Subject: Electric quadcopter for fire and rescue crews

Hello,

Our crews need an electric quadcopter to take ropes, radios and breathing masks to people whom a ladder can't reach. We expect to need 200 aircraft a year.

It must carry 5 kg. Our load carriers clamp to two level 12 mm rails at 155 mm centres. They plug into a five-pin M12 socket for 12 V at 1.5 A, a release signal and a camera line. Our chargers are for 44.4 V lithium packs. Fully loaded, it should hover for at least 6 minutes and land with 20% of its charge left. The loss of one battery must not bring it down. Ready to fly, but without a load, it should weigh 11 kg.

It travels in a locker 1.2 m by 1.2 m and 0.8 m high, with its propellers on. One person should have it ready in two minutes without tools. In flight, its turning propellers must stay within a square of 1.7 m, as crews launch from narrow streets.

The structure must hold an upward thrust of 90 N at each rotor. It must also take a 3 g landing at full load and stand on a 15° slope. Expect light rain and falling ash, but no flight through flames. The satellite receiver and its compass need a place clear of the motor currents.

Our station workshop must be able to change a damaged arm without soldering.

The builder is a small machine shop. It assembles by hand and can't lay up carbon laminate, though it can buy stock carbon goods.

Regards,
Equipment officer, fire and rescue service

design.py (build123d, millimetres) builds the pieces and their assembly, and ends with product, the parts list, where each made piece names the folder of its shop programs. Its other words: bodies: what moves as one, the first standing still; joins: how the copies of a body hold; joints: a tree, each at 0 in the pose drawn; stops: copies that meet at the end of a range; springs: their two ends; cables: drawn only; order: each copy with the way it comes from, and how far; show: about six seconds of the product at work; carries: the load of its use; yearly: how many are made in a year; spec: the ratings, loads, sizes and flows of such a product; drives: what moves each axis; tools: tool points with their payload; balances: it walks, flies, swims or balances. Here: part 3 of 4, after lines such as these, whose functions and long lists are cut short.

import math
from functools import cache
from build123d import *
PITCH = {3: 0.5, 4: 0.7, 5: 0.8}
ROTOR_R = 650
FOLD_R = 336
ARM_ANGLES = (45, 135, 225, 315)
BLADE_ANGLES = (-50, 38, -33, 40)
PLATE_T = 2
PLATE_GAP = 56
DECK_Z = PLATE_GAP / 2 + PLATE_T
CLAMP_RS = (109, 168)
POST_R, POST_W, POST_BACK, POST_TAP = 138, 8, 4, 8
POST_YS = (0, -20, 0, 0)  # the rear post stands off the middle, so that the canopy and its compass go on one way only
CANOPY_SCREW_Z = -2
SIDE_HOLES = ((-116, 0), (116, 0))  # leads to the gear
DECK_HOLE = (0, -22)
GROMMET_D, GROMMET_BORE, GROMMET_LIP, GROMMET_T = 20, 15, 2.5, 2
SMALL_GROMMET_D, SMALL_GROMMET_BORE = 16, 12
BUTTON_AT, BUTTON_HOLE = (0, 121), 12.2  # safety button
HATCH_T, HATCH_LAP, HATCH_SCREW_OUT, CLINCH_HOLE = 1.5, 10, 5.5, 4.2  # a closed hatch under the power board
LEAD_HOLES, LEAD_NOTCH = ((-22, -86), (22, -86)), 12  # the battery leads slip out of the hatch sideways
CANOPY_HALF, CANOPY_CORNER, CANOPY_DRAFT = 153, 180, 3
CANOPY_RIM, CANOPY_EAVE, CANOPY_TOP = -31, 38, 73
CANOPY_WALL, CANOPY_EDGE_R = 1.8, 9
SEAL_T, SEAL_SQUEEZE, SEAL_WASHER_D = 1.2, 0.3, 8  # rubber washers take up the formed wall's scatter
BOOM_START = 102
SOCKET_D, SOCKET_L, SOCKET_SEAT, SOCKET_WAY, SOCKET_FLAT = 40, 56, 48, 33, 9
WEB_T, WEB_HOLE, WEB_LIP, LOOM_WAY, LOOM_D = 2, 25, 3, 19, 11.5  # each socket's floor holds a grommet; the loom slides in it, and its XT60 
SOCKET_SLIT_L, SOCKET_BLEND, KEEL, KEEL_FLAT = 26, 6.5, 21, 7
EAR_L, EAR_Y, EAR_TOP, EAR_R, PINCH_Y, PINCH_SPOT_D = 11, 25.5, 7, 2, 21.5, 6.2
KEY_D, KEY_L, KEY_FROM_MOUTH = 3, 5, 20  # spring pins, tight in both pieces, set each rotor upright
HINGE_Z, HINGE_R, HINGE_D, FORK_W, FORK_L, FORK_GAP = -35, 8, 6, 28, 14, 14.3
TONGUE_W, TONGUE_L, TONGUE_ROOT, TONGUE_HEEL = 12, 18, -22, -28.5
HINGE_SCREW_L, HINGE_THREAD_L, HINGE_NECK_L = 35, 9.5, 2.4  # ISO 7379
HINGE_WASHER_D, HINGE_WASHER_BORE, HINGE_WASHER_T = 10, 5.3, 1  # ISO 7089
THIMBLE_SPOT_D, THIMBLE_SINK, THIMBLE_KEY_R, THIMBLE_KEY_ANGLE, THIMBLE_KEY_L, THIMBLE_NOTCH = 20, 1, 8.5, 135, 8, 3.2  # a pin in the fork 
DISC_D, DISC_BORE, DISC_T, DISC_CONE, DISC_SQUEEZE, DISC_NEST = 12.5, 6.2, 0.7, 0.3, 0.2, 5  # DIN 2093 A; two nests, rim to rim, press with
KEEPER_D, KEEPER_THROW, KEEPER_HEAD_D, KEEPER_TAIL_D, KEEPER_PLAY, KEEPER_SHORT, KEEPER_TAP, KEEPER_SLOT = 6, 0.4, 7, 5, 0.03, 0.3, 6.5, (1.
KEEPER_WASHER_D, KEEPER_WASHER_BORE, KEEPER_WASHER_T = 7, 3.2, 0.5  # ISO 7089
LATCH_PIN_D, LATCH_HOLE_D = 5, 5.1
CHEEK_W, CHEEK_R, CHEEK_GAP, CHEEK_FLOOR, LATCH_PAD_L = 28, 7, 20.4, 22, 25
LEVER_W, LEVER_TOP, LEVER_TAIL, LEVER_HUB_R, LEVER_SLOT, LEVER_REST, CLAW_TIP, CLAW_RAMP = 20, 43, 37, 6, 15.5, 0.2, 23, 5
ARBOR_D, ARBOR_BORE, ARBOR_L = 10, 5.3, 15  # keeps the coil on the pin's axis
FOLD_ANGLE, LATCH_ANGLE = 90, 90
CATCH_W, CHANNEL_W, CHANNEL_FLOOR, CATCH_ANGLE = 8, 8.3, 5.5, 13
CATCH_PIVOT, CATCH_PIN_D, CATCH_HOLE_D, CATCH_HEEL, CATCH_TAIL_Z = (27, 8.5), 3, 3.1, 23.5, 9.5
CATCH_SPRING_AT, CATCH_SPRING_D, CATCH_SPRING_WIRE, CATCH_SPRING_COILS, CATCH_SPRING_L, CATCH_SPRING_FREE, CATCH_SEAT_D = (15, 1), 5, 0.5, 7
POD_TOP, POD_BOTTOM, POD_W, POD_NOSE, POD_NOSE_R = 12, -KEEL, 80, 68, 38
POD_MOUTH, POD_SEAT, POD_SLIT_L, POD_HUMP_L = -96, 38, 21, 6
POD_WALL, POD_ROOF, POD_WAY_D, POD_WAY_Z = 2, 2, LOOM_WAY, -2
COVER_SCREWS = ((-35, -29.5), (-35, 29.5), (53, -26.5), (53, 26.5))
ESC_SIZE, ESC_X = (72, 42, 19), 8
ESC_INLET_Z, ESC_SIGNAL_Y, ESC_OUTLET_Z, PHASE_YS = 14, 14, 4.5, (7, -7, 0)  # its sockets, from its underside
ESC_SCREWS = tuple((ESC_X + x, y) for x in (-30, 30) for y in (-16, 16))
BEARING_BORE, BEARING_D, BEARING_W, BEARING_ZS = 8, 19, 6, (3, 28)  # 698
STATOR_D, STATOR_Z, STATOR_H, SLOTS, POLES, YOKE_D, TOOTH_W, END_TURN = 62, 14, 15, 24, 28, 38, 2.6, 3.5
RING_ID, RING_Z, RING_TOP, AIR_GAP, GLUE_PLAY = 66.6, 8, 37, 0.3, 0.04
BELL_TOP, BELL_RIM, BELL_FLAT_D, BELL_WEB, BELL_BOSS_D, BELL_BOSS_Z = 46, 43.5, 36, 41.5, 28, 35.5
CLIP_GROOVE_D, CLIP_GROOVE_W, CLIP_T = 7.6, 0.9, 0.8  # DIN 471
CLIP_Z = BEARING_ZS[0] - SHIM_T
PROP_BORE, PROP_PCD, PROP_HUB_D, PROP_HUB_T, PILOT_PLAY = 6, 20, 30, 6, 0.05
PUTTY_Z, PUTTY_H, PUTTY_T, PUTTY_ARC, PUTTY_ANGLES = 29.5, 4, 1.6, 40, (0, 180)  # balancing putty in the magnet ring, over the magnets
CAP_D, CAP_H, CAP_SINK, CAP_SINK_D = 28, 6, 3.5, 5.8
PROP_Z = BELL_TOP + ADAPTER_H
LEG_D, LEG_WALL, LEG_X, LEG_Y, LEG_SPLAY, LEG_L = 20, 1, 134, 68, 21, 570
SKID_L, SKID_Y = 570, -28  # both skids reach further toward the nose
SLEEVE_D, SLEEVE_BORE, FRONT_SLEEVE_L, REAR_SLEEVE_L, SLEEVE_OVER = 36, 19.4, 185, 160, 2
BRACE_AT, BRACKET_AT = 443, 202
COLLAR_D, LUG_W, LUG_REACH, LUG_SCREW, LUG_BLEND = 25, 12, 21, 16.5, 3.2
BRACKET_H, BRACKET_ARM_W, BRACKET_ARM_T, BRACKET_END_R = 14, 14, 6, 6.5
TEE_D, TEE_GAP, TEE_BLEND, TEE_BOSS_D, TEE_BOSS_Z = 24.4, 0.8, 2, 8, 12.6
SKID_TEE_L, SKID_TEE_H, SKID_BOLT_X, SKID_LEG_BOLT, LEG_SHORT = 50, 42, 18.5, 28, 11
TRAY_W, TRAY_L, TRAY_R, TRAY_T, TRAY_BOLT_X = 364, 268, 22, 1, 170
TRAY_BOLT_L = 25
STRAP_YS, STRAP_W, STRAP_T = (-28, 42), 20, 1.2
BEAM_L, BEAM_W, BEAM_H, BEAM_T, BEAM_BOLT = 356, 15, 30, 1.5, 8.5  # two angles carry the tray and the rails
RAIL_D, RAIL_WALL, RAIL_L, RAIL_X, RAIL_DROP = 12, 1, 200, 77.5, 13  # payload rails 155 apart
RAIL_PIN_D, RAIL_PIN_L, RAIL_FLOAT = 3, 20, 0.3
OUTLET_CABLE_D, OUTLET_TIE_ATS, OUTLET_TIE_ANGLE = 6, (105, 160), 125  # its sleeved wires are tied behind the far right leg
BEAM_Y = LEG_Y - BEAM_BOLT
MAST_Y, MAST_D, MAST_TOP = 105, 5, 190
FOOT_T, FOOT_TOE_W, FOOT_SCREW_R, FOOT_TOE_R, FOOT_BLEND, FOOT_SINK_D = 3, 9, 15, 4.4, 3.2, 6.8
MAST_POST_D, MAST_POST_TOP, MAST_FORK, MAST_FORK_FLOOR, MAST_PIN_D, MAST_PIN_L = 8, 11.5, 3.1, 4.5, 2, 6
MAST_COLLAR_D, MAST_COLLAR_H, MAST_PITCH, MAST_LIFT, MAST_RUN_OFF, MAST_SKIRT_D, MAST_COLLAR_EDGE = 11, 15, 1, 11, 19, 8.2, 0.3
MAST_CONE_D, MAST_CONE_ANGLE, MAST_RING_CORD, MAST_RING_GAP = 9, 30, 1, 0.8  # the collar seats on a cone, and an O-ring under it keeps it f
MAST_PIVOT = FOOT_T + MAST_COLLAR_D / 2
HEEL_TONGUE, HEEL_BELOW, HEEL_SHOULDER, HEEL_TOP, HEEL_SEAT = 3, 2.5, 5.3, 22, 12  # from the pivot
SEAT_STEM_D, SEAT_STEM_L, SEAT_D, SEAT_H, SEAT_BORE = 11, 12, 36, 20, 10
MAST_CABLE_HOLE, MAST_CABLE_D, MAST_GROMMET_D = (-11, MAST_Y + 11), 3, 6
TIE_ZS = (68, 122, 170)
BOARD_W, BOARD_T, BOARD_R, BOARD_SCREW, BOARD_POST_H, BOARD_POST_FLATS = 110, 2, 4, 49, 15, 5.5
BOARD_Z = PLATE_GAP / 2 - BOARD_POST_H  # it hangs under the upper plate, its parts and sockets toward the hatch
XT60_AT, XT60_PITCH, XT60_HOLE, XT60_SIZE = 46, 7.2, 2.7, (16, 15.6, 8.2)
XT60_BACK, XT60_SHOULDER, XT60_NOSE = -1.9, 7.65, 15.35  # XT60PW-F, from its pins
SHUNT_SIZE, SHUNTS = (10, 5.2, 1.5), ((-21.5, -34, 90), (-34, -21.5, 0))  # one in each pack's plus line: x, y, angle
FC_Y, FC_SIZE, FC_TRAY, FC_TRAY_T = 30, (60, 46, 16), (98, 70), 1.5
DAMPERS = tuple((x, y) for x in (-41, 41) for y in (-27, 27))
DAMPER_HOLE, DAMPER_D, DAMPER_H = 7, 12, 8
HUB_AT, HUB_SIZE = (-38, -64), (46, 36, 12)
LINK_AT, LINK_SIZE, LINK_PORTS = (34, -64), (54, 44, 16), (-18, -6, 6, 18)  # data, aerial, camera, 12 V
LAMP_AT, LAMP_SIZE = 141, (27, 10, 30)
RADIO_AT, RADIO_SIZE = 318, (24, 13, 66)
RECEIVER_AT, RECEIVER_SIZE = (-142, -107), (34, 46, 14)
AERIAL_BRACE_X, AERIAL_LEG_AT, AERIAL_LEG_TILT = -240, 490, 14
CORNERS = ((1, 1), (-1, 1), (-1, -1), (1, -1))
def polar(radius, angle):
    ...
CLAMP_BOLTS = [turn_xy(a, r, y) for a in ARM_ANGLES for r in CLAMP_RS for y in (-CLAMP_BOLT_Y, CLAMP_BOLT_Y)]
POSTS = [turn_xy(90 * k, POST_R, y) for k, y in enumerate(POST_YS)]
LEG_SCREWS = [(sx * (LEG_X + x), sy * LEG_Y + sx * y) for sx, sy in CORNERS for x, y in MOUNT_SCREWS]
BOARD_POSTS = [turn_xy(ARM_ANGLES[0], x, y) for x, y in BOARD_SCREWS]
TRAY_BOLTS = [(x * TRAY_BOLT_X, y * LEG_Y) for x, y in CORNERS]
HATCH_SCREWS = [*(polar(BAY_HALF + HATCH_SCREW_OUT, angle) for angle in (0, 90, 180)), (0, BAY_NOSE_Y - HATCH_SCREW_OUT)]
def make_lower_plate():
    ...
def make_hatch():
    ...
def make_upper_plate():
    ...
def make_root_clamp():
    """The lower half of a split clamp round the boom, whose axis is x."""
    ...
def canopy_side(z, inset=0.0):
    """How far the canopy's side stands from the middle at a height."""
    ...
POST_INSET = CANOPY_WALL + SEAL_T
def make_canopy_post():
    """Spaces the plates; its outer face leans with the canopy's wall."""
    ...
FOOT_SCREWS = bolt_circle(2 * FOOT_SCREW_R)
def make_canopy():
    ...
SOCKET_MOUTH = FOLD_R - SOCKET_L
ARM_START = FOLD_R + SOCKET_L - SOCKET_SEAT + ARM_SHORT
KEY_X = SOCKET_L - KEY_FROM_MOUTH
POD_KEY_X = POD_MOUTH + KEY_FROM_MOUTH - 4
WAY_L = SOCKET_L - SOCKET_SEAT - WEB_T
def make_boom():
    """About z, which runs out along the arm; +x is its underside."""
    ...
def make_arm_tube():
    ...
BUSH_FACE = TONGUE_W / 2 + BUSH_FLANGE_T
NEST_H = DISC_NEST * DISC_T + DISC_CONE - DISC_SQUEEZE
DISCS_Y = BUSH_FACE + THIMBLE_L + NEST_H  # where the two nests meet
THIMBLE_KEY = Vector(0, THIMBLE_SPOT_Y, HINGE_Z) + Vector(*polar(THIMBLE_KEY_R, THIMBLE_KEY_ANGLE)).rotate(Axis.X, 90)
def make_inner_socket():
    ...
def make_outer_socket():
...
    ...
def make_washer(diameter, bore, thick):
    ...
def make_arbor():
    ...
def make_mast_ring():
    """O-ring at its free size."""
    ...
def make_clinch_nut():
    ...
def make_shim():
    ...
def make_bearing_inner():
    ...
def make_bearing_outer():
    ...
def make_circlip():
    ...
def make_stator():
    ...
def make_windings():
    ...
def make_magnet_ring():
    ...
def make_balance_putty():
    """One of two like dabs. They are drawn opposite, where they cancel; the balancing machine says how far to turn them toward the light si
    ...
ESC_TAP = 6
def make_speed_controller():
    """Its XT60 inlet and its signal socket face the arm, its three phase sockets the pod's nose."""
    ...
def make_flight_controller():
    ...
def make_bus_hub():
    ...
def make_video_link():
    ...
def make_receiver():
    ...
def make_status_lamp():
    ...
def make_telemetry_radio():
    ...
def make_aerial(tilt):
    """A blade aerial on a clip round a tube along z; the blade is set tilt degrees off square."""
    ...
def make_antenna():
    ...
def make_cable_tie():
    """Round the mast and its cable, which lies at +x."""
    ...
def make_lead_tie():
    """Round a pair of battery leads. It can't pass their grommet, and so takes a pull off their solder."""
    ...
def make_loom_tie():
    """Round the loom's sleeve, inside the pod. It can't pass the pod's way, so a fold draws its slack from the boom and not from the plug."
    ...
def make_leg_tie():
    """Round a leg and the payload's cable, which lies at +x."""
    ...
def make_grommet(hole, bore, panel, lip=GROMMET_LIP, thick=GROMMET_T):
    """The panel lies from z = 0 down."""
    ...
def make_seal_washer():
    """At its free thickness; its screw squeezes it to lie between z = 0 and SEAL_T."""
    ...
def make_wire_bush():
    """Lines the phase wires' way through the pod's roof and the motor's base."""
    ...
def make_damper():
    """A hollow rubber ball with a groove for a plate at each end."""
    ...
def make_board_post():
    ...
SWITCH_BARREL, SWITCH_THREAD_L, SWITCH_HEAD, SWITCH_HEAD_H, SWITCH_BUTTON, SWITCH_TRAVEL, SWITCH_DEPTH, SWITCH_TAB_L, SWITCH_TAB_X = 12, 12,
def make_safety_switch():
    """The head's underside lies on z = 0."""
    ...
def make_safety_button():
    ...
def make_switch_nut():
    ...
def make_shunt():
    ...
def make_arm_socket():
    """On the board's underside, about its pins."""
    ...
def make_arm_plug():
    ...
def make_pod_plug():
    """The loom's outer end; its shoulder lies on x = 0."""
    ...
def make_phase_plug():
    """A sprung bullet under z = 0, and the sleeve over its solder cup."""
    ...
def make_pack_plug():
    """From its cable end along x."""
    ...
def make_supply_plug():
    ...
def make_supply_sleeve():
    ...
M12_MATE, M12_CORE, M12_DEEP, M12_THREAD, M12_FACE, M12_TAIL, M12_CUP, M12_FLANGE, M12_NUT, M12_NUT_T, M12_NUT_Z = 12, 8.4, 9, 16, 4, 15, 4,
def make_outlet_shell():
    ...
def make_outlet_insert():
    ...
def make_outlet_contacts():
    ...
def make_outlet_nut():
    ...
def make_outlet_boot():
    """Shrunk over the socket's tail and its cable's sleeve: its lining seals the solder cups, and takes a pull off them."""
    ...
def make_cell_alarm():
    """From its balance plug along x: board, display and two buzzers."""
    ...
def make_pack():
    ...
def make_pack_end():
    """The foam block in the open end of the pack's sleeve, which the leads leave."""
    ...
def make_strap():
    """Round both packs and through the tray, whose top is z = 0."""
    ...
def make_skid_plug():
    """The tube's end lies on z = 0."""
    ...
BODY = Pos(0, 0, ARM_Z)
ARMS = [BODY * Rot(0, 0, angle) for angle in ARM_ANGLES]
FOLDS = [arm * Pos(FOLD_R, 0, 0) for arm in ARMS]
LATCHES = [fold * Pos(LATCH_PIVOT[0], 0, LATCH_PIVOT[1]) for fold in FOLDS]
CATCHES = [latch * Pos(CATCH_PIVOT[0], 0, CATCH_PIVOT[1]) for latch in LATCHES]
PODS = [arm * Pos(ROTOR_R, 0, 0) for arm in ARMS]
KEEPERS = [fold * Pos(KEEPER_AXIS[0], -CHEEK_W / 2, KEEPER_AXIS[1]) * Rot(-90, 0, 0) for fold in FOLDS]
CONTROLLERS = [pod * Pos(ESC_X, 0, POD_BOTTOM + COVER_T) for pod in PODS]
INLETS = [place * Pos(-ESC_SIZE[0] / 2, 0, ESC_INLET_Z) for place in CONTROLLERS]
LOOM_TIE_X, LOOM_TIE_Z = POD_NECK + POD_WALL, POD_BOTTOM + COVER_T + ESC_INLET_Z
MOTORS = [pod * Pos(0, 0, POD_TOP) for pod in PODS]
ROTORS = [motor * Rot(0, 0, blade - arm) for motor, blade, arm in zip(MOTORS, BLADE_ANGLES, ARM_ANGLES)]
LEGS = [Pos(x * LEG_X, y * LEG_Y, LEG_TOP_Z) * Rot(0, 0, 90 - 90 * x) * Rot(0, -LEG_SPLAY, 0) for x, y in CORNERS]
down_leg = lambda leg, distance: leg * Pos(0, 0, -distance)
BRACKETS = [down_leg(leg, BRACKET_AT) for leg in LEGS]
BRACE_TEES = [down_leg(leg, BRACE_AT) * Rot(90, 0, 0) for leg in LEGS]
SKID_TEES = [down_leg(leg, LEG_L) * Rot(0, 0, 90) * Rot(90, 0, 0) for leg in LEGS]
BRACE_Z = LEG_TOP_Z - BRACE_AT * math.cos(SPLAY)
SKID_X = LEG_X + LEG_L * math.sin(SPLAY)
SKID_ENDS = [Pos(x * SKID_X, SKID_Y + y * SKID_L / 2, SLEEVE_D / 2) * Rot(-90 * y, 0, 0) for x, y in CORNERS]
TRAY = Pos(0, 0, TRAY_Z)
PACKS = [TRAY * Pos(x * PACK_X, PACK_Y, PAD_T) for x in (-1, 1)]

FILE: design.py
BEAMS = [TRAY * Plane(origin=(y * BEAM_L / 2, y * BEAM_Y, -TRAY_T), x_dir=(0, y, 0), z_dir=(-y, 0, 0)).location for y in (1, -1)]
RAILS = [TRAY * Pos(x * RAIL_X, -RAIL_L / 2, -TRAY_T - RAIL_DROP) * Rot(-90, 0, 0) for x in (1, -1)]
HINGES = [fold * Pos(0, 0, HINGE_Z) * Rot(-90, 0, 0) for fold in FOLDS]
MAST = BODY * Pos(0, MAST_Y, CANOPY_TOP)
CANOPY_SEATS = [BODY * Rot(0, 0, 90 * k) * Pos(canopy_side(CANOPY_SCREW_Z), y, CANOPY_SCREW_Z) * Rot(0, 90 - CANOPY_DRAFT, 0) for k, y in enumerate(POST_YS)]
FLIP = Rot(180, 0, 0)
TO_X, TO_Y = Rot(0, 90, 0), Rot(-90, 0, 0)
BOARD = BODY * Pos(0, 0, BOARD_Z) * Rot(0, 180, 0) * Rot(0, 0, ARM_ANGLES[0])
XT60S = [arm * Pos(XT60_AT, 0, BOARD_Z - BOARD_T - XT60_SIZE[2] / 2) for arm in ARMS]

OUTLET = BEAMS[0] * Pos(BEAM_OUTLET) * Rot(0, -90, 0)
FC_Z = DECK_Z + DAMPER_H + FC_TRAY_T
hanging = lambda at, way, across: Plane(origin=at, x_dir=way, z_dir=Vector(way).cross(Vector(across))).location
PACK_PLUGS = [hanging((-97, -183, 308), (-0.75, -0.65, 0.1), (0.6, -0.6, -0.4)), hanging((58, -185, 283), (0.8, -0.55, -0.15), (-0.6, -0.7, -0.4))]
SUPPLY_PLUGS = [hanging((-36, -165, 428), (-0.16, 0, -1), (1, -1.1, 0)), hanging((59, -165, 408), (-0.4, 0, -0.9), (-0.6, 1, 0))]
ALARMS = [hanging((-6, -170, 286), (0, -0.05, -1), (1, 0, 0)), hanging((92, -166, 305), (0.05, -0.05, -1), (1, 0.7, 0))]
AERIALS = [Pos(AERIAL_BRACE_X, LEG_Y, BRACE_Z) * Rot(0, -90, 0), down_leg(LEGS[0], AERIAL_LEG_AT)]
LAMP = down_leg(LEGS[3], LAMP_AT)
OUTLET_TIES = [down_leg(LEGS[0], distance) * Rot(0, 0, OUTLET_TIE_ANGLE) for distance in OUTLET_TIE_ATS]
RADIO = down_leg(LEGS[1], RADIO_AT) * Rot(0, 0, 180)
TEE_BOLTS = [place * Pos(x, y) * Rot(90 - 90 * side, 0, 0) for place, (side, _) in zip(BRACE_TEES, CORNERS) for x, y in BRACE_TEE_BOLTS]  # heads to the near side
TEE_BOLTS += [place * Pos(x, y) for place in SKID_TEES for x, y in SKID_TEE_BOLTS]  # heads outward
BUTTON = BODY * Pos(*BUTTON_AT, -DECK_Z) * FLIP

if __name__ == "__main__":
    clamp, post, boom, arm_tube = make_root_clamp(), make_canopy_post(), make_boom(), make_arm_tube()
    inner_socket, outer_socket, lever, spring = make_inner_socket(), make_outer_socket(), make_latch_lever(), make_latch_spring()
    pod, cover, base, bell, shaft, adapter, cap = make_pod(), make_pod_cover(), make_motor_base(), make_bell(), make_shaft(), make_adapter(), make_cap()
    ccw, cw, stator, windings, magnets = make_propeller_ccw(), make_propeller_cw(), make_stator(), make_windings(), make_magnet_ring()
    leg_socket, bracket, leg, brace, skid, rail = make_leg_socket(), make_tray_bracket(), make_leg(), make_brace(), make_skid(), make_rail()
    skid_tee, tee_a, tee_b, skid_plug, front_sleeve, rear_sleeve = make_skid_tee(), make_brace_tee_a(), make_brace_tee_b(), make_skid_plug(), make_front_sleeve(), make_rear_sleeve()
    inner_ring, outer_ring, circlip, bush, hinge_screw = make_bearing_inner(), make_bearing_outer(), make_circlip(), make_bush(), make_hinge_screw()
    latch_pin, foot_screw, thimble, disc, shim = make_dowel(LATCH_PIN_D, CHEEK_W), make_countersunk_screw(3, 12), make_thimble(), make_disc_spring(), make_shim()
    esc, board_post, damper, tie, arm_socket, arm_plug = make_speed_controller(), make_board_post(), make_damper(), make_cable_tie(), make_arm_socket(), make_arm_plug()
    pack, pack_end, strap, beam, rail_pin, clinch_nut, lead_tie = make_pack(), make_pack_end(), make_strap(), make_beam(), make_spring_pin(RAIL_PIN_D, RAIL_PIN_L), make_clinch_nut(), make_lead_tie()
    pack_plug, supply_plug, supply_sleeve, alarm = make_pack_plug(), make_supply_plug(), make_supply_sleeve(), make_cell_alarm()
    grommet, wire_bush, seal_washer = make_grommet(GROMMET_D, GROMMET_BORE, PLATE_T), make_wire_bush(), make_seal_washer()
    small_grommet, key_pin, hinge_washer, loom_tie = make_grommet(SMALL_GROMMET_D, SMALL_GROMMET_BORE, HATCH_T), make_spring_pin(KEY_D, KEY_L), make_washer(HINGE_WASHER_D, HINGE_WASHER_BORE, HINGE_WASHER_T), make_loom_tie()
    keeper, keeper_washer, thimble_pin = make_keeper_pin(), make_washer(KEEPER_WASHER_D, KEEPER_WASHER_BORE, KEEPER_WASHER_T), make_spring_pin(KEY_D, THIMBLE_KEY_L)
    fold_grommet, pod_plug, phase_plug, putty, leg_tie = make_grommet(WEB_HOLE, LOOM_WAY, WEB_T, WEB_LIP), make_pod_plug(), make_phase_plug(), make_balance_putty(), make_leg_tie()
    arbor, catch, catch_spring, catch_pin, shunt = make_arbor(), make_safety_catch(), make_catch_spring(), make_dowel(CATCH_PIN_D, LEVER_W), make_shunt()
    assembly = Compound(children=[
        BODY * Pos(0, 0, -DECK_Z) * make_lower_plate(),  # Lower plate-1
        BODY * Pos(0, 0, PLATE_GAP / 2) * make_upper_plate(),  # Upper plate-1
        *[arm * Pos(r, 0, 0) * turn * clamp for turn in (Pos(), FLIP) for arm in ARMS for r in CLAMP_RS],  # Root clamp
        *[BODY * Pos(x, y, DECK_Z) * make_cap_screw(3, 65) for x, y in CLAMP_BOLTS],  # Clamp bolt
        *[BODY * Pos(x, y, -DECK_Z) * FLIP * make_lock_nut(3) for x, y in CLAMP_BOLTS],  # Clamp nut
        *[BODY * Rot(0, 0, 90 * k) * Pos(POST_R, y, 0) * post for k, y in enumerate(POST_YS)],  # Canopy post
        *[BODY * Pos(x, y, 0) * turn * Pos(0, 0, DECK_Z) * make_button_screw(3, 8) for turn in (FLIP, Pos()) for x, y in POSTS],  # Post screw
        BODY * make_canopy(),  # Canopy-1
        *[seat * Pos(0, 0, z) * seal_washer for z in (-POST_INSET, 0) for seat in CANOPY_SEATS],  # Rubber washer
        *[seat * Pos(0, 0, SEAL_T) * make_button_screw(3, 10) for seat in CANOPY_SEATS],  # Canopy screw
        *[BODY * Pos(x, y, -PLATE_GAP / 2) * grommet for x, y in SIDE_HOLES],  # Grommet
        *[BODY * Pos(x, y, DECK_Z) * grommet for x, y in SIDE_HOLES + (DECK_HOLE,)],  # Grommet
        *[fold * turn * Pos(WAY_L + WEB_T, 0, 0) * TO_X * fold_grommet for fold in FOLDS for turn in (Rot(0, 0, 180), Pos())],  # Fold grommet
        *[place * Pos(LOOM_TIE_X, 0, LOOM_TIE_Z) * TO_X * loom_tie for place in PODS],  # Loom tie
        *[arm * Pos(BOOM_START, 0, 0) * TO_X * boom for arm in ARMS],  # Boom
        *[arm * Pos(CLAMP_RS[0], 0, side * (KEEL - KEY_L / 2)) * key_pin for arm in ARMS for side in (-1, 1)],  # Boom pin
        *[fold * inner_socket for fold in FOLDS],  # Inner socket
        *[fold * outer_socket for fold in FOLDS],  # Outer socket
        *[hinge * turn * Pos(0, 0, TONGUE_W / 2) * bush for hinge in HINGES for turn in (Pos(), FLIP)],  # Bush
        *[hinge * Pos(0, 0, BUSH_FACE) * Rot(0, 0, -THIMBLE_KEY_ANGLE) * thimble for hinge in HINGES],  # Thimble
        *[fold * Pos(THIMBLE_KEY) * TO_Y * Pos(0, 0, KEY_D - THIMBLE_KEY_L / 2) * thimble_pin for fold in FOLDS],  # Thimble pin
        *[hinge * Pos(0, 0, DISCS_Y) * turn * Pos(0, 0, k * DISC_T) * disc for hinge in HINGES for turn in (FLIP, Pos()) for k in range(DISC_NEST)],  # Disc spring
        *[hinge * Pos(0, 0, DISCS_Y + NEST_H - HINGE_SCREW_L) * hinge_screw for hinge in HINGES],  # Hinge screw
        *[hinge * FLIP * Pos(0, 0, FORK_W / 2) * hinge_washer for hinge in HINGES],  # Hinge washer
        *[hinge * FLIP * Pos(0, 0, FORK_W / 2 + HINGE_WASHER_T) * make_lock_nut(5) for hinge in HINGES],  # Hinge nut
        *[latch * lever for latch in LATCHES],  # Latch lever
        *[latch * Rot(90, 0, 0) * spring for latch in LATCHES],  # Latch spring
        *[latch * Pos(0, -ARBOR_L / 2, 0) * TO_Y * arbor for latch in LATCHES],  # Spring arbor
        *[latch * catch for latch in LATCHES],  # Safety catch
        *[latch * Pos(CATCH_SPRING_AT[0], 0, CATCH_SPRING_AT[1]) * catch_spring for latch in LATCHES],  # Catch spring
        *[place * Pos(0, -LEVER_W / 2, 0) * TO_Y * catch_pin for place in CATCHES],  # Catch pin
        *[latch * Pos(0, -CHEEK_W / 2, 0) * TO_Y * latch_pin for latch in LATCHES],  # Latch pin
        *[place * Pos(0, 0, KEEPER_SHORT) * keeper for place in KEEPERS],  # Keeper pin
        *[place * FLIP * keeper_washer for place in KEEPERS],  # Keeper washer
        *[place * FLIP * Pos(0, 0, KEEPER_WASHER_T) * make_button_screw(3, 6) for place in KEEPERS],  # Keeper screw
        *[arm * Pos(x, 0, side * (KEEL - KEY_L / 2)) * key_pin for arm in ARMS for x, side in ((FOLD_R - KEY_X, 1), (FOLD_R + KEY_X, -1), (ROTOR_R + POD_KEY_X, -1))],  # Clocking pin
        *[arm * Pos(x, y, EAR_TOP) * make_cap_screw(3, 16) for arm in ARMS for x in (SOCKET_MOUTH + EAR_L / 2, FOLD_R + SOCKET_L - EAR_L / 2, ROTOR_R + POD_MOUTH + EAR_L / 2) for y in (-PINCH_Y, PINCH_Y)],  # Arm pinch screw
        *[arm * Pos(ARM_START, 0, 0) * TO_X * arm_tube for arm in ARMS],  # Arm tube
        *[place * pod for place in PODS],  # Pod
        *[place * Pos(0, 0, POD_BOTTOM) * cover for place in PODS],  # Pod cover
        *[place * Pos(x, y, POD_BOTTOM) * FLIP * make_button_screw(3, 8) for place in PODS for x, y in COVER_SCREWS],  # Cover screw
        *[place * esc for place in CONTROLLERS],  # Speed controller
        *[place * pod_plug for place in INLETS],  # Pod plug
        *[place * Pos(ESC_SIZE[0] / 2, y, ESC_OUTLET_Z) * TO_X * phase_plug for place in CONTROLLERS for y in PHASE_YS],  # Phase plug
        *[place * Pos(x, y, POD_BOTTOM) * FLIP * make_button_screw(3, 6) for place in PODS for x, y in ESC_SCREWS],  # Controller screw
        *[motor * base for motor in MOTORS],  # Motor base
        *[motor * Pos(x, y, -POD_ROOF) * FLIP * make_cap_screw(4, 8) for motor in MOTORS for x, y in MOTOR_SCREWS],  # Motor screw
        *[motor * Pos(*VENTS[2], -POD_ROOF) * wire_bush for motor in MOTORS],  # Wire bush
        *[motor * Pos(0, 0, z) * outer_ring for motor in MOTORS for z in BEARING_ZS],  # Bearing outer ring
        *[motor * Pos(0, 0, z) * inner_ring for motor in MOTORS for z in BEARING_ZS],  # Bearing inner ring
        *[motor * Pos(0, 0, STATOR_Z) * stator for motor in MOTORS],  # Stator
        *[motor * Pos(0, 0, STATOR_Z) * windings for motor in MOTORS],  # Windings
        *[rotor * Pos(0, 0, RING_Z) * magnets for rotor in ROTORS],  # Magnet ring
        *[rotor * Rot(0, 0, angle) * Pos(0, 0, PUTTY_Z) * putty for rotor in ROTORS for angle in PUTTY_ANGLES],  # Balance putty
        *[rotor * bell for rotor in ROTORS],  # Bell
        *[rotor * shaft for rotor in ROTORS],  # Shaft
        *[rotor * Pos(0, 0, CLIP_Z) * shim for rotor in ROTORS],  # Shim
        *[rotor * Pos(0, 0, CLIP_Z - CLIP_T) * circlip for rotor in ROTORS],  # Circlip
        *[rotor * Pos(0, 0, BELL_TOP) * adapter for rotor in ROTORS[0::2]],  # Bright adapter
        *[rotor * Pos(0, 0, BELL_TOP) * adapter for rotor in ROTORS[1::2]],  # Black adapter
        *[rotor * Pos(0, 0, PROP_Z + PROP_HUB_T / 2) * ccw for rotor in ROTORS[0::2]],  # Propeller CCW
        *[rotor * Pos(0, 0, PROP_Z + PROP_HUB_T / 2) * cw for rotor in ROTORS[1::2]],  # Propeller CW
        *[rotor * Pos(0, 0, PROP_Z + PROP_HUB_T) * cap for rotor in ROTORS[0::2]],  # Bright cap
        *[rotor * Pos(0, 0, PROP_Z + PROP_HUB_T) * cap for rotor in ROTORS[1::2]],  # Black cap
        *[rotor * Pos(x, y, PROP_Z + PROP_HUB_T + CAP_H - CAP_SINK) * make_cap_screw(3, 30) for rotor in ROTORS for x, y in PROP_SCREWS],  # Propeller screw
        *[place * leg_socket for place in LEGS],  # Leg socket
        *[BODY * Pos(x, y, -PLATE_GAP / 2) * make_cap_screw(4, 10) for x, y in LEG_SCREWS],  # Leg screw
        *[place * Pos(LUG_SCREW, -LUG_W / 2, MOUNT_PINCH_Z) * Rot(90, 0, 0) * make_cap_screw(3, 12) for place in LEGS],  # Leg pinch screw
        *[down_leg(place, LEG_L - LEG_SHORT) * leg for place in LEGS],  # Leg
        *[place * bracket for place in BRACKETS],  # Tray bracket
        *[place * Pos(LUG_W / 2, LUG_SCREW, 0) * TO_X * make_cap_screw(3, 12) for place in BRACKETS],  # Bracket pinch screw
        *[place * tee_a for place in BRACE_TEES],  # Brace tee A
        *[place * tee_b for place in BRACE_TEES],  # Brace tee B
        *[Pos(-BRACE_L / 2, y * LEG_Y, BRACE_Z) * TO_X * brace for y in (1, -1)],  # Brace
        *[place * turn * skid_tee for place in SKID_TEES for turn in (Pos(), Rot(0, 180, 0))],  # Skid tee
        *[Pos(x * SKID_X, SKID_Y - SKID_L / 2, SLEEVE_D / 2) * Rot(0, -x * LEG_SPLAY, 0) * TO_Y * skid for x in (1, -1)],  # Skid
        *[place * Pos(0, 0, TEE_BOSS_Z) * make_cap_screw(3, 30) for place in TEE_BOLTS],  # Tee bolt
        *[place * FLIP * Pos(0, 0, TEE_BOSS_Z) * make_lock_nut(3) for place in TEE_BOLTS],  # Tee nut
        *[end * Pos(0, 0, SLEEVE_OVER - REAR_SLEEVE_L) * rear_sleeve for end in SKID_ENDS[:2]],  # Rear sleeve
        *[end * Pos(0, 0, SLEEVE_OVER - FRONT_SLEEVE_L) * front_sleeve for end in SKID_ENDS[2:]],  # Front sleeve
        *[end * skid_plug for end in SKID_ENDS],  # Skid plug
        TRAY * Pos(0, 0, -TRAY_T) * make_tray(),  # Tray-1
        *[TRAY * Pos(x, y, -TRAY_T - BEAM_T) * FLIP * make_cap_screw(4, TRAY_BOLT_L) for x, y in TRAY_BOLTS],  # Tray bolt
        *[TRAY * Pos(x, y, BRACKET_ARM_T) * make_lock_nut(4) for x, y in TRAY_BOLTS],  # Tray nut
        *[place * beam for place in BEAMS],  # Tray beam
        *[place * Pos(seat) * Pos(BEAM_T, 0, 0) * TO_X * small_grommet for place in BEAMS for seat in BEAM_SEATS],  # Small grommet
        *[place * rail for place in RAILS],  # Payload rail
        *[place * Pos(0, 0, along) * TO_X * rail_pin for place in RAILS for along in RAIL_PINS],  # Rail pin
        OUTLET * make_outlet_shell(),  # Payload socket-1
        OUTLET * make_outlet_insert(),  # Socket insert-1
        OUTLET * make_outlet_contacts(),  # Socket contacts-1
        OUTLET * Pos(0, 0, -BEAM_T - M12_NUT_Z) * make_outlet_nut(),  # Socket nut-1
        OUTLET * make_outlet_boot(),  # Socket boot-1
        *[place * leg_tie for place in OUTLET_TIES],  # Leg tie
        TRAY * make_pad(),  # Pad-1
        *[place * pack for place in PACKS],  # Pack
        *[place * pack_end for place in PACKS],  # Pack end
        *[TRAY * Pos(0, y, 0) * strap for y in STRAP_YS],  # Strap
        *[place * pack_plug for place in PACK_PLUGS],  # Pack plug
        *[place * supply_plug for place in SUPPLY_PLUGS],  # Supply plug
        *[place * supply_sleeve for place in SUPPLY_PLUGS],  # Supply sleeve
        *[place * alarm for place in ALARMS],  # Cell alarm
        BODY * Pos(0, 0, -DECK_Z - HATCH_T) * make_hatch(),  # Hatch-1
        *[BODY * Pos(x, y, -PLATE_GAP / 2) * clinch_nut for x, y in HATCH_SCREWS],  # Clinch nut
        *[BODY * Pos(x, y, -DECK_Z - HATCH_T) * FLIP * make_button_screw(3, 6) for x, y in HATCH_SCREWS],  # Hatch screw
        *[BODY * Pos(x, y, -DECK_Z) * small_grommet for x, y in LEAD_HOLES],  # Small grommet
        *[BODY * Pos(x, y, GROMMET_T - DECK_Z) * lead_tie for x, y in LEAD_HOLES],  # Lead tie
        BOARD * make_power_board(),  # Power board-1
        *[BOARD * Pos(x, y, BOARD_T) * Rot(0, 0, angle) * shunt for x, y, angle in SHUNTS],  # Shunt
        *[BODY * Pos(x, y, BOARD_Z) * board_post for x, y in BOARD_POSTS],  # Board post
        *[BODY * Pos(x, y, z) * turn * make_button_screw(3, 6) for z, turn in ((DECK_Z, Pos()), (BOARD_Z - BOARD_T, FLIP)) for x, y in BOARD_POSTS],  # Board screw
        *[place * arm_socket for place in XT60S],  # Arm socket
        *[place * Pos(XT60_SHOULDER, 0, 0) * arm_plug for place in XT60S],  # Arm plug
        BUTTON * make_safety_switch(),  # Safety switch-1
        BUTTON * make_safety_button(),  # Safety button-1
        BUTTON * make_switch_nut(),  # Switch nut-1
        *[BODY * Pos(x, FC_Y + y, DECK_Z) * damper for x, y in DAMPERS],  # Damper
        BODY * Pos(0, FC_Y, FC_Z - FC_TRAY_T) * make_controller_tray(),  # Controller tray-1
        BODY * Pos(0, FC_Y, FC_Z) * make_flight_controller(),  # Flight controller-1
        BODY * Pos(*HUB_AT, DECK_Z) * make_bus_hub(),  # Bus hub-1
        BODY * Pos(*LINK_AT, DECK_Z) * make_video_link(),  # Video link-1
        TRAY * Pos(*RECEIVER_AT, 0) * make_receiver(),  # Receiver-1
        LAMP * make_status_lamp(),  # Status lamp-1
        RADIO * make_telemetry_radio(),  # Telemetry radio-1
        AERIALS[0] * make_aerial(0),  # Telemetry aerial-1
        AERIALS[1] * make_aerial(AERIAL_LEG_TILT),  # Video aerial-1
        MAST * make_mast_foot(),  # Mast foot-1
        *[MAST * Pos(x, y, FOOT_T) * foot_screw for x, y in FOOT_SCREWS],  # Foot screw
        *[MAST * Pos(x, y, -CANOPY_WALL) * FLIP * seal_washer for x, y in FOOT_SCREWS],  # Rubber washer
        *[MAST * Pos(x, y, -SEAL_T - CANOPY_WALL) * FLIP * make_lock_nut(3) for x, y in FOOT_SCREWS],  # Foot nut
        BODY * Pos(*MAST_CABLE_HOLE, CANOPY_TOP) * make_grommet(MAST_GROMMET_D, MAST_CABLE_D, CANOPY_WALL, 1.5, 1.2),  # Mast grommet-1
        MAST * Pos(0, 0, MAST_PIVOT) * make_mast_heel(),  # Mast heel-1
        MAST * Pos(-MAST_PIN_L / 2, 0, MAST_PIVOT) * TO_X * make_dowel(MAST_PIN_D, MAST_PIN_L),  # Mast pin-1
        MAST * Pos(0, 0, FOOT_T + MAST_RING_GAP / 2) * make_mast_ring(),  # Collar ring-1
        MAST * Pos(0, 0, MAST_COLLAR_Z) * make_mast_collar(),  # Mast collar-1
        MAST * Pos(0, 0, MAST_ROD_Z) * make_mast_rod(),  # Mast rod-1
        MAST * Pos(0, 0, SEAT_Z) * make_antenna_seat(),  # Antenna seat-1
        MAST * Pos(0, 0, SEAT_Z + SEAT_H) * make_antenna(),  # Antenna-1
        *[MAST * Pos(0, 0, z) * Rot(0, 0, 135) * tie for z in TIE_ZS],  # Cable tie
    ])


# ======== Product ========
def at(place, x=0, y=0, z=0):
    return [round(v, 3) for v in (place * Pos(x, y, z)).position]


def way(place, x=0, y=0, z=0):
    return [round(v, 5) for v in (place * Pos(x, y, z)).position - place.position]


def copies(name, count, which=0):
    """The which-th lot of count copies of a piece."""
    return [f"{name}-{which * count + k + 1}" for k in range(count)]


def lot(which, counts):
    return [copy for name, count in counts.items() for copy in copies(name, count, which)]


def made(name, material, finish, **more):
    return {name: {"folder": name.lower().replace(" ", "_"), "material": material, "finish": finish, **more}}


def bought(name, kind, finish=None, material=None, grams=None, **more):
    given = {"finish": finish, "material": material, "grams": grams}
    return {name: {"bought": kind, **{key: value for key, value in given.items() if value}, **more}}


def carbon(name, diameter, wall, length):
    """Stock tube or rod, whose plies run mostly lengthwise: 100 GPa, 1.55 g/cm3."""
    kind = f"roll-wrapped carbon tube {diameter} x {wall}, twill face" if 2 * wall < diameter else f"pultruded carbon rod {diameter}"
    return bought(name, f"{kind}, {length:g} long", "#26272a plastic", "carbon fibre laminate", round(0.00155 * math.pi * (diameter - wall) * wall * length, 1))


def thread(male, d, pitch, start, end):
    return {"male": male, "d": d, "pitch": pitch, "from": list(start), "to": list(end)}


def put(names, towards=(0, 0, 1), travel=40, **more):
    return {"put": [names] if isinstance(names, str) else names, "from": list(towards), "travel": travel, **more}


def group(name, first, *steps):
    return {"group": name, "steps": [{"put": [first]}, *steps]}


UP, DOWN, NEAR = (0, 0, 1), (0, 0, -1), (0, -1, 0)
ALUMINIUM, NYLON, CARBON, BLACK, BRIGHT = "aluminium 6061-T6", "PA6-GF30", "#26272a anodised", "#151517 anodised", "aluminium"
STRONG_ALUMINIUM = "aluminium 7075-T6"  # for what takes the arms' thrust, a landing or a knock

LAMINATE, STAINLESS = "phenolic laminate", "stainless steel 303"
BLACK_STEEL, BLACK_PLASTIC = "blackened steel", "black plastic"
MOTOR_SET = "frameless outer-rotor brushless motor 6215, 24N28P, 180 rpm/V, 50 V, 80 A peak"
PACK = "lithium polymer pack 12S 44.4 V 4 Ah 45C, thermistor for the charger on its balance lead"
PUSH_BUTTON = "panel push button 12 mm, momentary, flush, 2 A"
M12_SOCKET = "circular connector M12 A, 5 pins, panel, front mount, 60 V, 4 A"

PIECES = {}
for entry in (
        made("Controller tray", ALUMINIUM, CARBON),
        *(made(name, STRONG_ALUMINIUM, CARBON) for name in ("Lower plate", "Upper plate")),
        *(made(name, "carbon fibre laminate", "#26272a plastic") for name in ("Boom", "Arm tube", "Tray")),
        made("Hatch", LAMINATE, "#26272a plastic"),
        carbon("Payload rail", RAIL_D, RAIL_WALL, RAIL_L), carbon("Mast rod", MAST_D, MAST_D / 2, MAST_TOP - MAST_ROD_Z),
        *(carbon(name, LEG_D, LEG_WALL, length) for name, length in (("Leg", LEG_TUBE_L), ("Brace", BRACE_L), ("Skid", SKID_L))),
        *(made(name, ALUMINIUM, BLACK) for name in ("Root clamp", "Canopy post", "Inner socket", "Outer socket", "Latch lever", "Pod", "Pod cover", "Motor base", "Bell", "Leg socket", "Tray bracket", "Tray beam")),
        *(made(name, NYLON, BLACK_PLASTIC) for name in ("Skid tee", "Brace tee A", "Brace tee B")),
        *(made(f"{look} {name}", ALUMINIUM, finish, folder=name) for look, finish in (("Bright", BRIGHT), ("Black", BLACK)) for name in ("adapter", "cap")),
        made("Canopy", "ASA", "#d80d14 plastic"),
        made("Shaft", "stainless steel 420", "stainless steel"),
        *(made(name, STAINLESS, BLACK_STEEL) for name in ("Thimble", "Keeper pin")),
        made("Safety catch", STRONG_ALUMINIUM, BLACK),
        *(made(name, "stainless spring steel 301", "stainless steel") for name in ("Latch spring", "Catch spring")),
        *(made(name, "foam", "black rubber") for name in ("Front sleeve", "Rear sleeve", "Pad")),
        made("Mast foot", ALUMINIUM, BRIGHT),
        made("Mast heel", ALUMINIUM, BRIGHT, threads=[thread(True, MAST_POST_D, MAST_PITCH, (0, 0, HEEL_TOP), (0, 0, HEEL_SHOULDER))]),
        made("Mast collar", ALUMINIUM, BRIGHT, threads=[thread(False, MAST_POST_D, MAST_PITCH, (0, 0, MAST_COLLAR_H), (0, 0, MAST_SKIRT_L))]),
        made("Antenna seat", ALUMINIUM, BRIGHT),
        made("Power board", "FR4", "green plastic"),
        *(bought(name, f"ISO4762 {size}", "stainless steel") for name, size in (
            ("Clamp bolt", "M3x65"), ("Arm pinch screw", "M3x16"), ("Motor screw", "M4x8"), ("Propeller screw", "M3x30"), ("Leg screw", "M4x10"), ("Leg pinch screw", "M3x12"),
            ("Bracket pinch screw", "M3x12"), ("Tee bolt", "M3x30"), ("Tray bolt", f"M4x{TRAY_BOLT_L}"))),
        *(bought(name, f"ISO7380 {size}", "stainless steel") for name, size in (
            ("Post screw", "M3x8"), ("Cover screw", "M3x8"), ("Controller screw", "M3x6"), ("Hatch screw", "M3x6"), ("Board screw", "M3x6"))),
        *(bought(name, f"ISO10511 {size}", "stainless steel") for name, size in (
            ("Clamp nut", "M3"), ("Tee nut", "M3"), ("Foot nut", "M3"), ("Tray nut", "M4"))),
        *(bought(name, f"ISO2338 {size}", "stainless steel") for name, size in (("Latch pin", "5x28"), ("Catch pin", "3x20"), ("Mast pin", "2x6"))),
        *(bought(name, "slotted spring pin ISO 8752 3 x 5, heavy duty, stainless", "stainless steel", "stainless spring steel 301", 0.17) for name in ("Boom pin", "Clocking pin")),
        *(bought(f"Propeller {hand}", f"carbon propeller 23.5 x 9.5 in, {hand}, one piece, balanced, bore 6 H7, four M3 on a 20 circle", "#26272a plastic", "carbon fibre laminate", 85) for hand in ("CCW", "CW")),
        bought("Canopy screw", "ISO7380 M3x10", BLACK_STEEL),
        bought("Rubber washer", "EPDM washer 3 x 8 x 1.5", "black rubber", "rubber EPDM", 0.08),
        bought("Foot screw", "ISO10642 M3x12", "stainless steel"),
        bought("Hinge nut", "ISO10511 M5", BLACK_STEEL),
        bought("Hinge washer", "ISO7089 M5", BLACK_STEEL),
        bought("Keeper screw", "ISO7380 M3x6", BLACK_STEEL),
        bought("Keeper washer", "ISO7089 M3", BLACK_STEEL),
        bought("Thimble pin", "slotted spring pin ISO 8752 3 x 8, heavy duty, stainless", "stainless steel", "stainless spring steel 301", 0.27),
        bought("Spring arbor", "round spacer M5 x 15, bore 5.3, outside 10, nylon", BLACK_PLASTIC, "PA6", 0.97),
        bought("Collar ring", "ORING 9x1", "black rubber"),
        bought("Hinge screw", "shoulder screw 6 x 35, M5, ISO 7379, 12.9", BLACK_STEEL, "steel", 11.5, threads=[thread(True, 5, PITCH[5], (0, 0, -HINGE_NECK_L), (0, 0, -HINGE_THREAD_L))]),
        bought("Bush", "flanged plain bush 6 x 8 x 6, flange 12, solid bronze", "bronze", "phosphor bronze", 1.7),
        bought("Disc spring", "disc spring DIN 2093 A, 12.5 x 6.2 x 0.7, 660 N, stainless", "stainless steel", "stainless spring steel 301", 0.51, flexible=True),
        bought("Rail pin", "slotted spring pin ISO 8752 3 x 20, heavy duty, stainless", "stainless steel", "stainless spring steel 301", 0.66),
        bought("Clinch nut", "CLINCH M3", "stainless steel"),  # the hardened kind, for 7075
        bought("Shim", "shim ring 8 x 14 x 0.5, steel, DIN 988", "steel", "steel", 0.41),
        bought("Bearing outer ring", "BEARING 698"),
        bought("Bearing inner ring", "BEARING 698"),
        bought("Circlip", "shaft circlip DIN 471 8 x 0.8, groove 7.6 x 0.9", BLACK_STEEL, "spring steel", 0.24, flexible=True),
        bought("Stator", MOTOR_SET, "steel", "electrical steel M270-35A", 165),
        bought("Windings", MOTOR_SET, "copper", "copper", 55),
        bought("Magnet ring", MOTOR_SET, BLACK, "steel", 100),
        bought("Balance putty", "two-part epoxy balancing putty for rotors", "#2f7fd0 plastic", "epoxy", 0.28),
        bought("Speed controller", "sensorless brushless speed controller 12S 50 V 80 A, potted, aluminium case, XT60 inlet, 4 mm phase sockets", BLACK, "aluminium", 110,
               threads=[thread(False, 3, PITCH[3], (x - ESC_X, y, 0), (x - ESC_X, y, ESC_TAP)) for x, y in ESC_SCREWS]),
        bought("Grommet", "rubber grommet for a 20 mm hole, 20 x 15, 2 mm panel", "black rubber", "rubber", 2, flexible=True),
        bought("Fold grommet", "rubber grommet for a 25 mm hole, 25 x 19, 2 mm panel", "black rubber", "rubber", 3, flexible=True),
        bought("Small grommet", "rubber grommet for a 16 mm hole, 16 x 12, 1.5 mm panel", "black rubber", "rubber", 1.4, flexible=True),
        bought("Mast grommet", "rubber grommet for a 6 mm hole, 6 x 3, 1.8 mm panel", "black rubber", "rubber", 0.2, flexible=True),
        bought("Wire bush", "flanged sleeve grommet for a 12 mm hole, 12 x 9.4 x 10", "black rubber", "silicone", 0.7, flexible=True),
        bought("Skid plug", "tube end plug or cap, plug for tube dia. 20 x 1-2", BLACK_PLASTIC, "HDPE", 1.5, flexible=True),
        bought("Pack", PACK, "#0a55c8 plastic", "PVC", 1130),
        bought("Pack end", PACK, BLACK_PLASTIC, "foam", 3),
        bought("Strap", "hook-and-loop battery strap 20 x 450", "#1c1d22 plastic", "fabric", 9, flexible=True),
        bought("Pack plug", "XT90-S anti-spark socket, 90 A", "#f0c028 plastic", "PA6", 9),
        bought("Supply plug", "XT90 plug, 90 A, with shrink sleeve", "#f0c028 plastic", "PA6", 8),
        bought("Supply sleeve", "XT90 plug, 90 A, with shrink sleeve", "black rubber", "rubber", 1),
        bought("Cell alarm", "low-voltage cell alarm 2-12S with display and buzzers", "#b9b4bd plastic", "FR4", 9),
        bought("Board post", "hexagon standoff M3 x 15, female-female, 5.5 across flats, brass", "brass", "brass", 2.64, threads=[thread(False, 3, PITCH[3], (0, 0, 0), (0, 0, BOARD_POST_H))]),
        bought("Shunt", "current shunt 3920, 0.2 milliohm, 5 W", "copper", "copper", 0.6),
        bought("Arm socket", "XT60PW-F board socket, 60 A peak", "#f0c028 plastic", "PA6", 4),
        bought("Arm plug", "XT60 plug, 60 A peak", "#f0c028 plastic", "PA6", 4),
        bought("Pod plug", "XT60 cable socket, 60 A peak", "#f0c028 plastic", "PA6", 4),
        bought("Phase plug", "bullet plug 4 mm, 80 A peak, with shrink sleeve", "gold", "brass, gold plated", 1.3),
        bought("Socket boot", "heat-shrink boot, straight, adhesive-lined, 16 to 6", "black rubber", "rubber EPDM", 2.3, flexible=True),
        bought("Payload socket", M12_SOCKET, "nickel", "brass, nickel plated", 18,
               threads=[thread(True, M12_THREAD, 1.5, (0, 0, -M12_TAIL), (0, 0, 0)), thread(False, M12_MATE, 1, (0, 0, M12_FACE - M12_DEEP), (0, 0, M12_FACE))]),
        bought("Socket insert", M12_SOCKET, BLACK_PLASTIC, "PA66", 2),
        bought("Socket contacts", M12_SOCKET, "gold", "brass, gold plated", 0.96),
        bought("Socket nut", M12_SOCKET, "nickel", "brass, nickel plated", 2.8, threads=[thread(False, M12_THREAD, 1.5, (0, 0, M12_NUT_Z - M12_NUT_T), (0, 0, M12_NUT_Z))]),
        bought("Safety switch", PUSH_BUTTON, "stainless steel", "stainless steel 304", 5, threads=[thread(True, SWITCH_BARREL, 0.75, (0, 0, 0), (0, 0, -SWITCH_THREAD_L))]),
        bought("Safety button", PUSH_BUTTON, "stainless steel", "stainless steel 304", 0.8),
        bought("Switch nut", PUSH_BUTTON, "nickel", "nickel brass", 1.1, threads=[thread(False, SWITCH_BARREL, 0.75, (0, 0, -PLATE_T), (0, 0, -PLATE_T - 3))]),
        bought("Damper", "anti-vibration rubber ball 12 x 8 for 7 mm holes", "black rubber", "silicone", 1, flexible=True),
        bought("Flight controller", "flight controller 5 V 2.5 W with gyros, accelerometers and barometer", "dark grey paint", "aluminium", 65),
        bought("Bus hub", "CAN bus hub 5 V, six ports", "dark grey paint", "ABS", 20),
        bought("Video link", "video transmitter 12 V 6 W with fan", BLACK, "aluminium", 60),
        bought("Receiver", "radio control receiver 2.4 GHz 5 V 0.5 W", BLACK_PLASTIC, "ABS", 18),
        bought("Status lamp", "LED status lamp 5 V 1 W", "white plastic", "PC", 12),
        bought("Telemetry radio", "telemetry radio 900 MHz 5 V 1 W", BLACK_PLASTIC, "ABS", 22),
        bought("Telemetry aerial", "blade aerial 900 MHz with clip for a 20 mm tube", BLACK_PLASTIC, "ABS", 14),
        bought("Video aerial", "blade aerial 2.4 GHz with clip for a 20 mm tube", BLACK_PLASTIC, "ABS", 14),
        bought("Antenna", "GNSS receiver with compass 5 V 0.5 W, 50 mm", "white plastic", "ASA", 28),
        bought("Lead tie", "cable tie 4.8 x 160", BLACK_PLASTIC, "PA6", 0.5, flexible=True),
        bought("Loom tie", "cable tie 7.6 x 150", BLACK_PLASTIC, "PA6", 1, flexible=True),
        *(bought(name, "cable tie 2.5 x 100", BLACK_PLASTIC, "PA6", grams, flexible=True) for name, grams in (("Leg tie", 0.2), ("Cable tie", 0.1)))):
    PIECES.update(entry)

HANDS = (("Propeller CCW", "Bright", 1), ("Propeller CW", "Black", -1))
ARM_COPIES = {"Outer socket": 1, "Bush": 2, "Keeper pin": 1, "Keeper washer": 1, "Keeper screw": 1, "Loom tie": 1, "Arm tube": 1, "Pod": 1, "Pod cover": 1, "Cover screw": 4, "Speed controller": 1, "Controller screw": 4,
              "Pod plug": 1, "Phase plug": 3, "Motor base": 1, "Motor screw": 4, "Wire bush": 1, "Bearing outer ring": 2, "Stator": 1, "Windings": 1}
ROTOR_COPIES = {"Bearing inner ring": 2, "Magnet ring": 1, "Balance putty": 2, "Bell": 1, "Shaft": 1, "Shim": 1, "Circlip": 1, "Propeller screw": 4}
BODIES = {"frame": ["Lower plate-1"], "mast": ["Mast heel-1", "Mast rod-1", "Antenna seat-1", "Antenna-1", *copies("Cable tie", 3)], "collar": ["Mast collar-1"], "button": ["Safety button-1"]}
# Each screw in a tapped hole is set with thread locker, which isn't drawn
JOINS, JOINTS, STOPS, SPRINGS, DRIVES = [], [], [], [], []
BOOM_STEPS, ARM_STEPS, PROPELLER_STEPS, LEG_STEPS = [], [], [], []

for k, (arm, fold, latch, motor) in enumerate(zip(ARMS, FOLDS, LATCHES, MOTORS)):
    n = k + 1
    one = lambda name: f"{name}-{n}"
    hand, look, _ = HANDS[k % 2]
    hub = lot(k // 2, {f"{look} adapter": 1, hand: 1, f"{look} cap": 1})
    keys, pinch, bushes = copies("Clocking pin", 3, k), copies("Arm pinch screw", 6, k), copies("Bush", 2, k)
    clamps, boom_pins = copies("Root clamp", 2, k) + copies("Root clamp", 2, k + 4), copies("Boom pin", 2, k)  # lower inner, lower outer, upper inner, upper outer
    grommets, discs = copies("Fold grommet", 2, k), copies("Disc spring", 2 * DISC_NEST, k)
    phase_plugs, dabs = copies("Phase plug", 3, k), copies("Balance putty", 2, k)
    outer_rings, inner_rings = copies("Bearing outer ring", 2, k), copies("Bearing inner ring", 2, k)
    outward, left, right = way(arm, 1), way(arm, 0, 1), way(arm, 0, -1)
    BODIES.update({f"arm {n}": lot(k, ARM_COPIES) + keys[1:] + pinch[2:] + grommets[1:], f"rotor {n}": lot(k, ROTOR_COPIES) + hub,
                   f"latch {n}": [one("Latch lever"), one("Catch pin"), one("Catch spring")], f"catch {n}": [one("Safety catch")]})
    JOINS += [[one("Boom"), clamp_half, "clamp"] for clamp_half in clamps]
    JOINS += [[pin, seat, "press"] for pin, seat in zip(boom_pins + keys, (*clamps[::2], one("Inner socket"), one("Outer socket"), one("Pod")))]
    JOINS += [[part, one(seat), "snap"] for part, seat in zip(grommets, ("Inner socket", "Outer socket"))]
    JOINS += [[one(a), one(b), how] for a, b, how in (
        ("Boom", "Inner socket", "clamp"), ("Arm tube", "Outer socket", "clamp"), ("Arm tube", "Pod", "clamp"), ("Latch pin", "Inner socket", "press"), ("Thimble pin", "Inner socket", "press"), ("Catch pin", "Latch lever", "press"),
        ("Stator", "Motor base", "glue"), ("Magnet ring", "Bell", "glue"), ("Shaft", "Bell", "press"), ("Circlip", "Shaft", "snap"), ("Wire bush", "Motor base", "press"), ("Arm plug", "Arm socket", "press"))]  # the plug sits in sprung contacts
    JOINS += [[part, one(seat), "press"] for parts, seat in ((bushes, "Outer socket"), (outer_rings, "Motor base")) for part in parts]
    JOINS += [[ring, one("Shaft"), "press"] for ring in inner_rings]  # a push fit between bell and circlip
    JOINS += [[plug, one("Speed controller"), "press"] for plug in (one("Pod plug"), *phase_plugs)]  # in sprung contacts
    JOINS += [[dab, one("Magnet ring"), "glue"] for dab in dabs]
    JOINS.append([one("Arm socket"), "Power board-1", "solder"])
    JOINTS += [
        {"name": f"latch {n}", "type": "hinge", "on": "frame", "moves": f"latch {n}", "at": at(latch), "axis": right, "range": [0, LATCH_ANGLE],
         "after": {f"catch {n}": CATCH_ANGLE}, "holds_by": [one("Safety catch"), one("Keeper pin")]},
        {"name": f"catch {n}", "type": "hinge", "on": f"latch {n}", "moves": f"catch {n}", "at": at(CATCHES[k]), "axis": right, "range": [0, CATCH_ANGLE]},
        {"name": f"fold {n}", "type": "hinge", "on": "frame", "moves": f"arm {n}", "at": at(fold, 0, 0, HINGE_Z), "axis": left, "range": [0, FOLD_ANGLE],
         "after": {f"catch {n}": CATCH_ANGLE, f"latch {n}": LATCH_ANGLE, f"rotor {n}": (ARM_ANGLES[k] - BLADE_ANGLES[k]) % 180 - 90}, "holds_by": [one("Latch lever"), one("Keeper pin")]},
        {"name": f"rotor {n}", "type": "hinge", "on": f"arm {n}", "moves": f"rotor {n}", "at": at(motor), "axis": list(UP)}]
    STOPS += [{"joint": f"{joint} {n}", "at": angle, "between": [one(a), one(b)]} for joint, angle, a, b in (
        ("fold", 0, "Outer socket", "Inner socket"), ("fold", FOLD_ANGLE, "Outer socket", "Inner socket"), ("latch", 0, "Latch lever", "Keeper pin"), ("latch", LATCH_ANGLE, "Latch lever", "Inner socket"),
        ("catch", 0, "Safety catch", "Latch lever"), ("catch", CATCH_ANGLE, "Safety catch", "Latch lever"))]
    SPRINGS.append({"copy": one("Latch spring"), "from": ["frame", at(latch * Rot(90, 0, 0), *COIL_FOOT)], "to": [f"latch {n}", at(latch * Rot(90, 0, 0), *COIL_ARM)]})
    SPRINGS.append({"copy": one("Catch spring"), "from": [f"latch {n}", at(latch, CATCH_SPRING_AT[0], 0, CATCH_SPRING_AT[1])], "to": [f"catch {n}", at(latch, CATCH_SPRING_AT[0], 0, CATCH_SPRING_TOP)]})
    DRIVES.append({"joint": f"rotor {n}", "by": [one("Stator"), one("Magnet ring")], "rated": 1.5, "peak": 4, "speed": 30000, "brake": False})  # 0.053 N m/A at 28 A and 75 A in the windings
    BOOM_STEPS += [group(f"boom {n}", one("Boom"), put(clamps[0], DOWN, 30), put(boom_pins[0], DOWN, 20), put(clamps[2], UP, 30), put(boom_pins[1], UP, 20)),
                   put(clamps[1], UP, 10), put(f"@boom {n}", UP, 40), put(clamps[3], UP, 40)]
    ARM_STEPS += [
        group(f"tongue {n}", one("Outer socket"), put(bushes[0], left, 10), put(bushes[1], right, 10), put(grommets[1], way(arm, -1), 15)),
        group(f"coil {n}", one("Latch spring"), put(one("Spring arbor"), left, 20)),
        group(f"lever {n}", one("Latch lever"), put(one("Catch spring"), UP, 15), put(one("Safety catch"), UP, 25), put(one("Catch pin"), left, 25)),
        group(f"fold {n}", one("Inner socket"), put(grommets[0], outward, 15), put(one("Thimble pin"), left, 10), put(f"@tongue {n}", outward, 30), put(one("Thimble"), left, 15),
              *(put(part, left, 10) for part in discs[:DISC_NEST][::-1] + discs[DISC_NEST:]), put(one("Hinge screw"), left, 50), put(one("Hinge washer"), right, 12), put(one("Hinge nut"), right, 15),
              put(f"@coil {n}", UP, 25), put(f"@lever {n}", UP, 30), put([one("Latch pin"), one("Keeper pin")], left, 32), put(one("Keeper washer"), right, 5), put(one("Keeper screw"), right, 10)),
        put(f"@fold {n}", outward, 60), put(keys[0], UP, 10), put(pinch[:2], UP, 20),
        put(one("Arm tube"), outward, 60), put(keys[1], DOWN, 10), put(pinch[2:4], UP, 20),
        group(f"bell {n}", one("Bell"), put(one("Shaft"), UP, 45), put(one("Magnet ring"), DOWN, 35),
              # The rotor is balanced on its journal, to 1 g mm (ISO 21940 G2.5 at 5000 rpm)
              *({"put": [dab], "path": [way(ROTORS[k], *polar(-6, angle + PUTTY_ARC / 2)), [0, 0, -35]]} for dab, angle in zip(dabs, PUTTY_ANGLES))),
        group(f"motor {n}", one("Motor base"), put([outer_rings[1], inner_rings[1]], UP, 15), put([one("Stator"), one("Windings")], UP, 30),
              # The shaft is pressed in by its collar; a sleeve anvil comes up through the empty lower seat and backs the upper bearing's inner ring
              put(f"@bell {n}", UP, 40),
              # A flat sleeve presses both rings of the lower bearing at once; the nest holds the base by its four tapped holes, and backs the shaft's collar
              put([outer_rings[0], inner_rings[0]], DOWN, 15), put(one("Shim"), DOWN, 10), put(one("Circlip"), DOWN, 10)),
        group(f"pod {n}", one("Pod"), put(f"@motor {n}", UP, 10), put(copies("Motor screw", 4, k), DOWN, 55), put(one("Wire bush"), DOWN, 45)),
        put(f"@pod {n}", outward, 50), put(keys[2], DOWN, 10), put(pinch[4:], UP, 20),
        # The loom is made up on the bench with its plugs, sleeve and coil. It is drawn in from the open bay, pod plug first, and tied in the open pod; it comes out the same way
        {"put": [one("Loom tie")], "in_place": "tied"},
        group(f"cover {n}", one("Pod cover"), put(one("Speed controller"), UP, 10), put(copies("Controller screw", 4, k), DOWN, 10),
              put(one("Pod plug"), way(arm, -1), 10), put(phase_plugs, outward, 10)),  # plugged up while it hangs under the pod
        put(f"@cover {n}", DOWN, 30), put(copies("Cover screw", 4, k), DOWN, 12)]
    PROPELLER_STEPS += [*(put(part, UP, 30) for part in hub), put(copies("Propeller screw", 4, k), UP, 35)]

for k, (place, skid_tee_place, (x, y)) in enumerate(zip(LEGS, SKID_TEES, CORNERS)):
    n = k + 1
    one = lambda name: f"{name}-{n}"
    skid_copy, sleeve_copy, halves = f"Skid-{1 if x > 0 else 2}", f"{'Rear' if y > 0 else 'Front'} sleeve-{k % 2 + 1}", copies("Skid tee", 2, k)
    skid_bolts, skid_nuts = (copies(name, 20)[8 + 3 * k:11 + 3 * k] for name in ("Tee bolt", "Tee nut"))
    JOINS += [[one("Leg"), holder, "clamp"] for holder in (one("Leg socket"), one("Tray bracket"), one("Brace tee A"), one("Brace tee B"), *halves)]
    JOINS += [[sleeve_copy, skid_copy, "press"], [one("Skid plug"), skid_copy, "press"], [one("Rail pin"), f"Payload rail-{k // 2 + 1}", "press"]]
    JOINS += [[one("Small grommet"), f"Tray beam-{k // 2 + 1}", "snap"], [one("Small grommet"), f"Payload rail-{1 if k in (0, 3) else 2}", "press"]]  # a push fit between the rail's pins
    LEG_STEPS.append([
        [put(one("Leg"), way(place, 0, 0, -1), 35), put(one("Leg pinch screw"), way(place, 0, -1), 16),
         put(one("Tray bracket"), way(place, 0, 0, -1), LEG_L - BRACKET_AT + 10), put(one("Bracket pinch screw"), way(place, 1), 16),
         put(one("Brace tee B" if x > 0 else "Brace tee A"), (0, 1, 0), 20), put(halves[1], way(skid_tee_place, 0, 0, -1), 20)],
        [put(one("Brace tee A" if x > 0 else "Brace tee B"), NEAR, 20), put(copies("Tee bolt", 2, k), NEAR, 35), put(copies("Tee nut", 2, k), (0, 1, 0), 10),
         put(halves[0], way(skid_tee_place, 0, 0, 1), 20), put(skid_bolts, way(skid_tee_place, 0, 0, 1), 35), put(skid_nuts, way(skid_tee_place, 0, 0, -1), 12),
         put(one("Skid plug"), (0, y, 0), 15), put(sleeve_copy, (0, y, 0), FRONT_SLEEVE_L + 10)]])
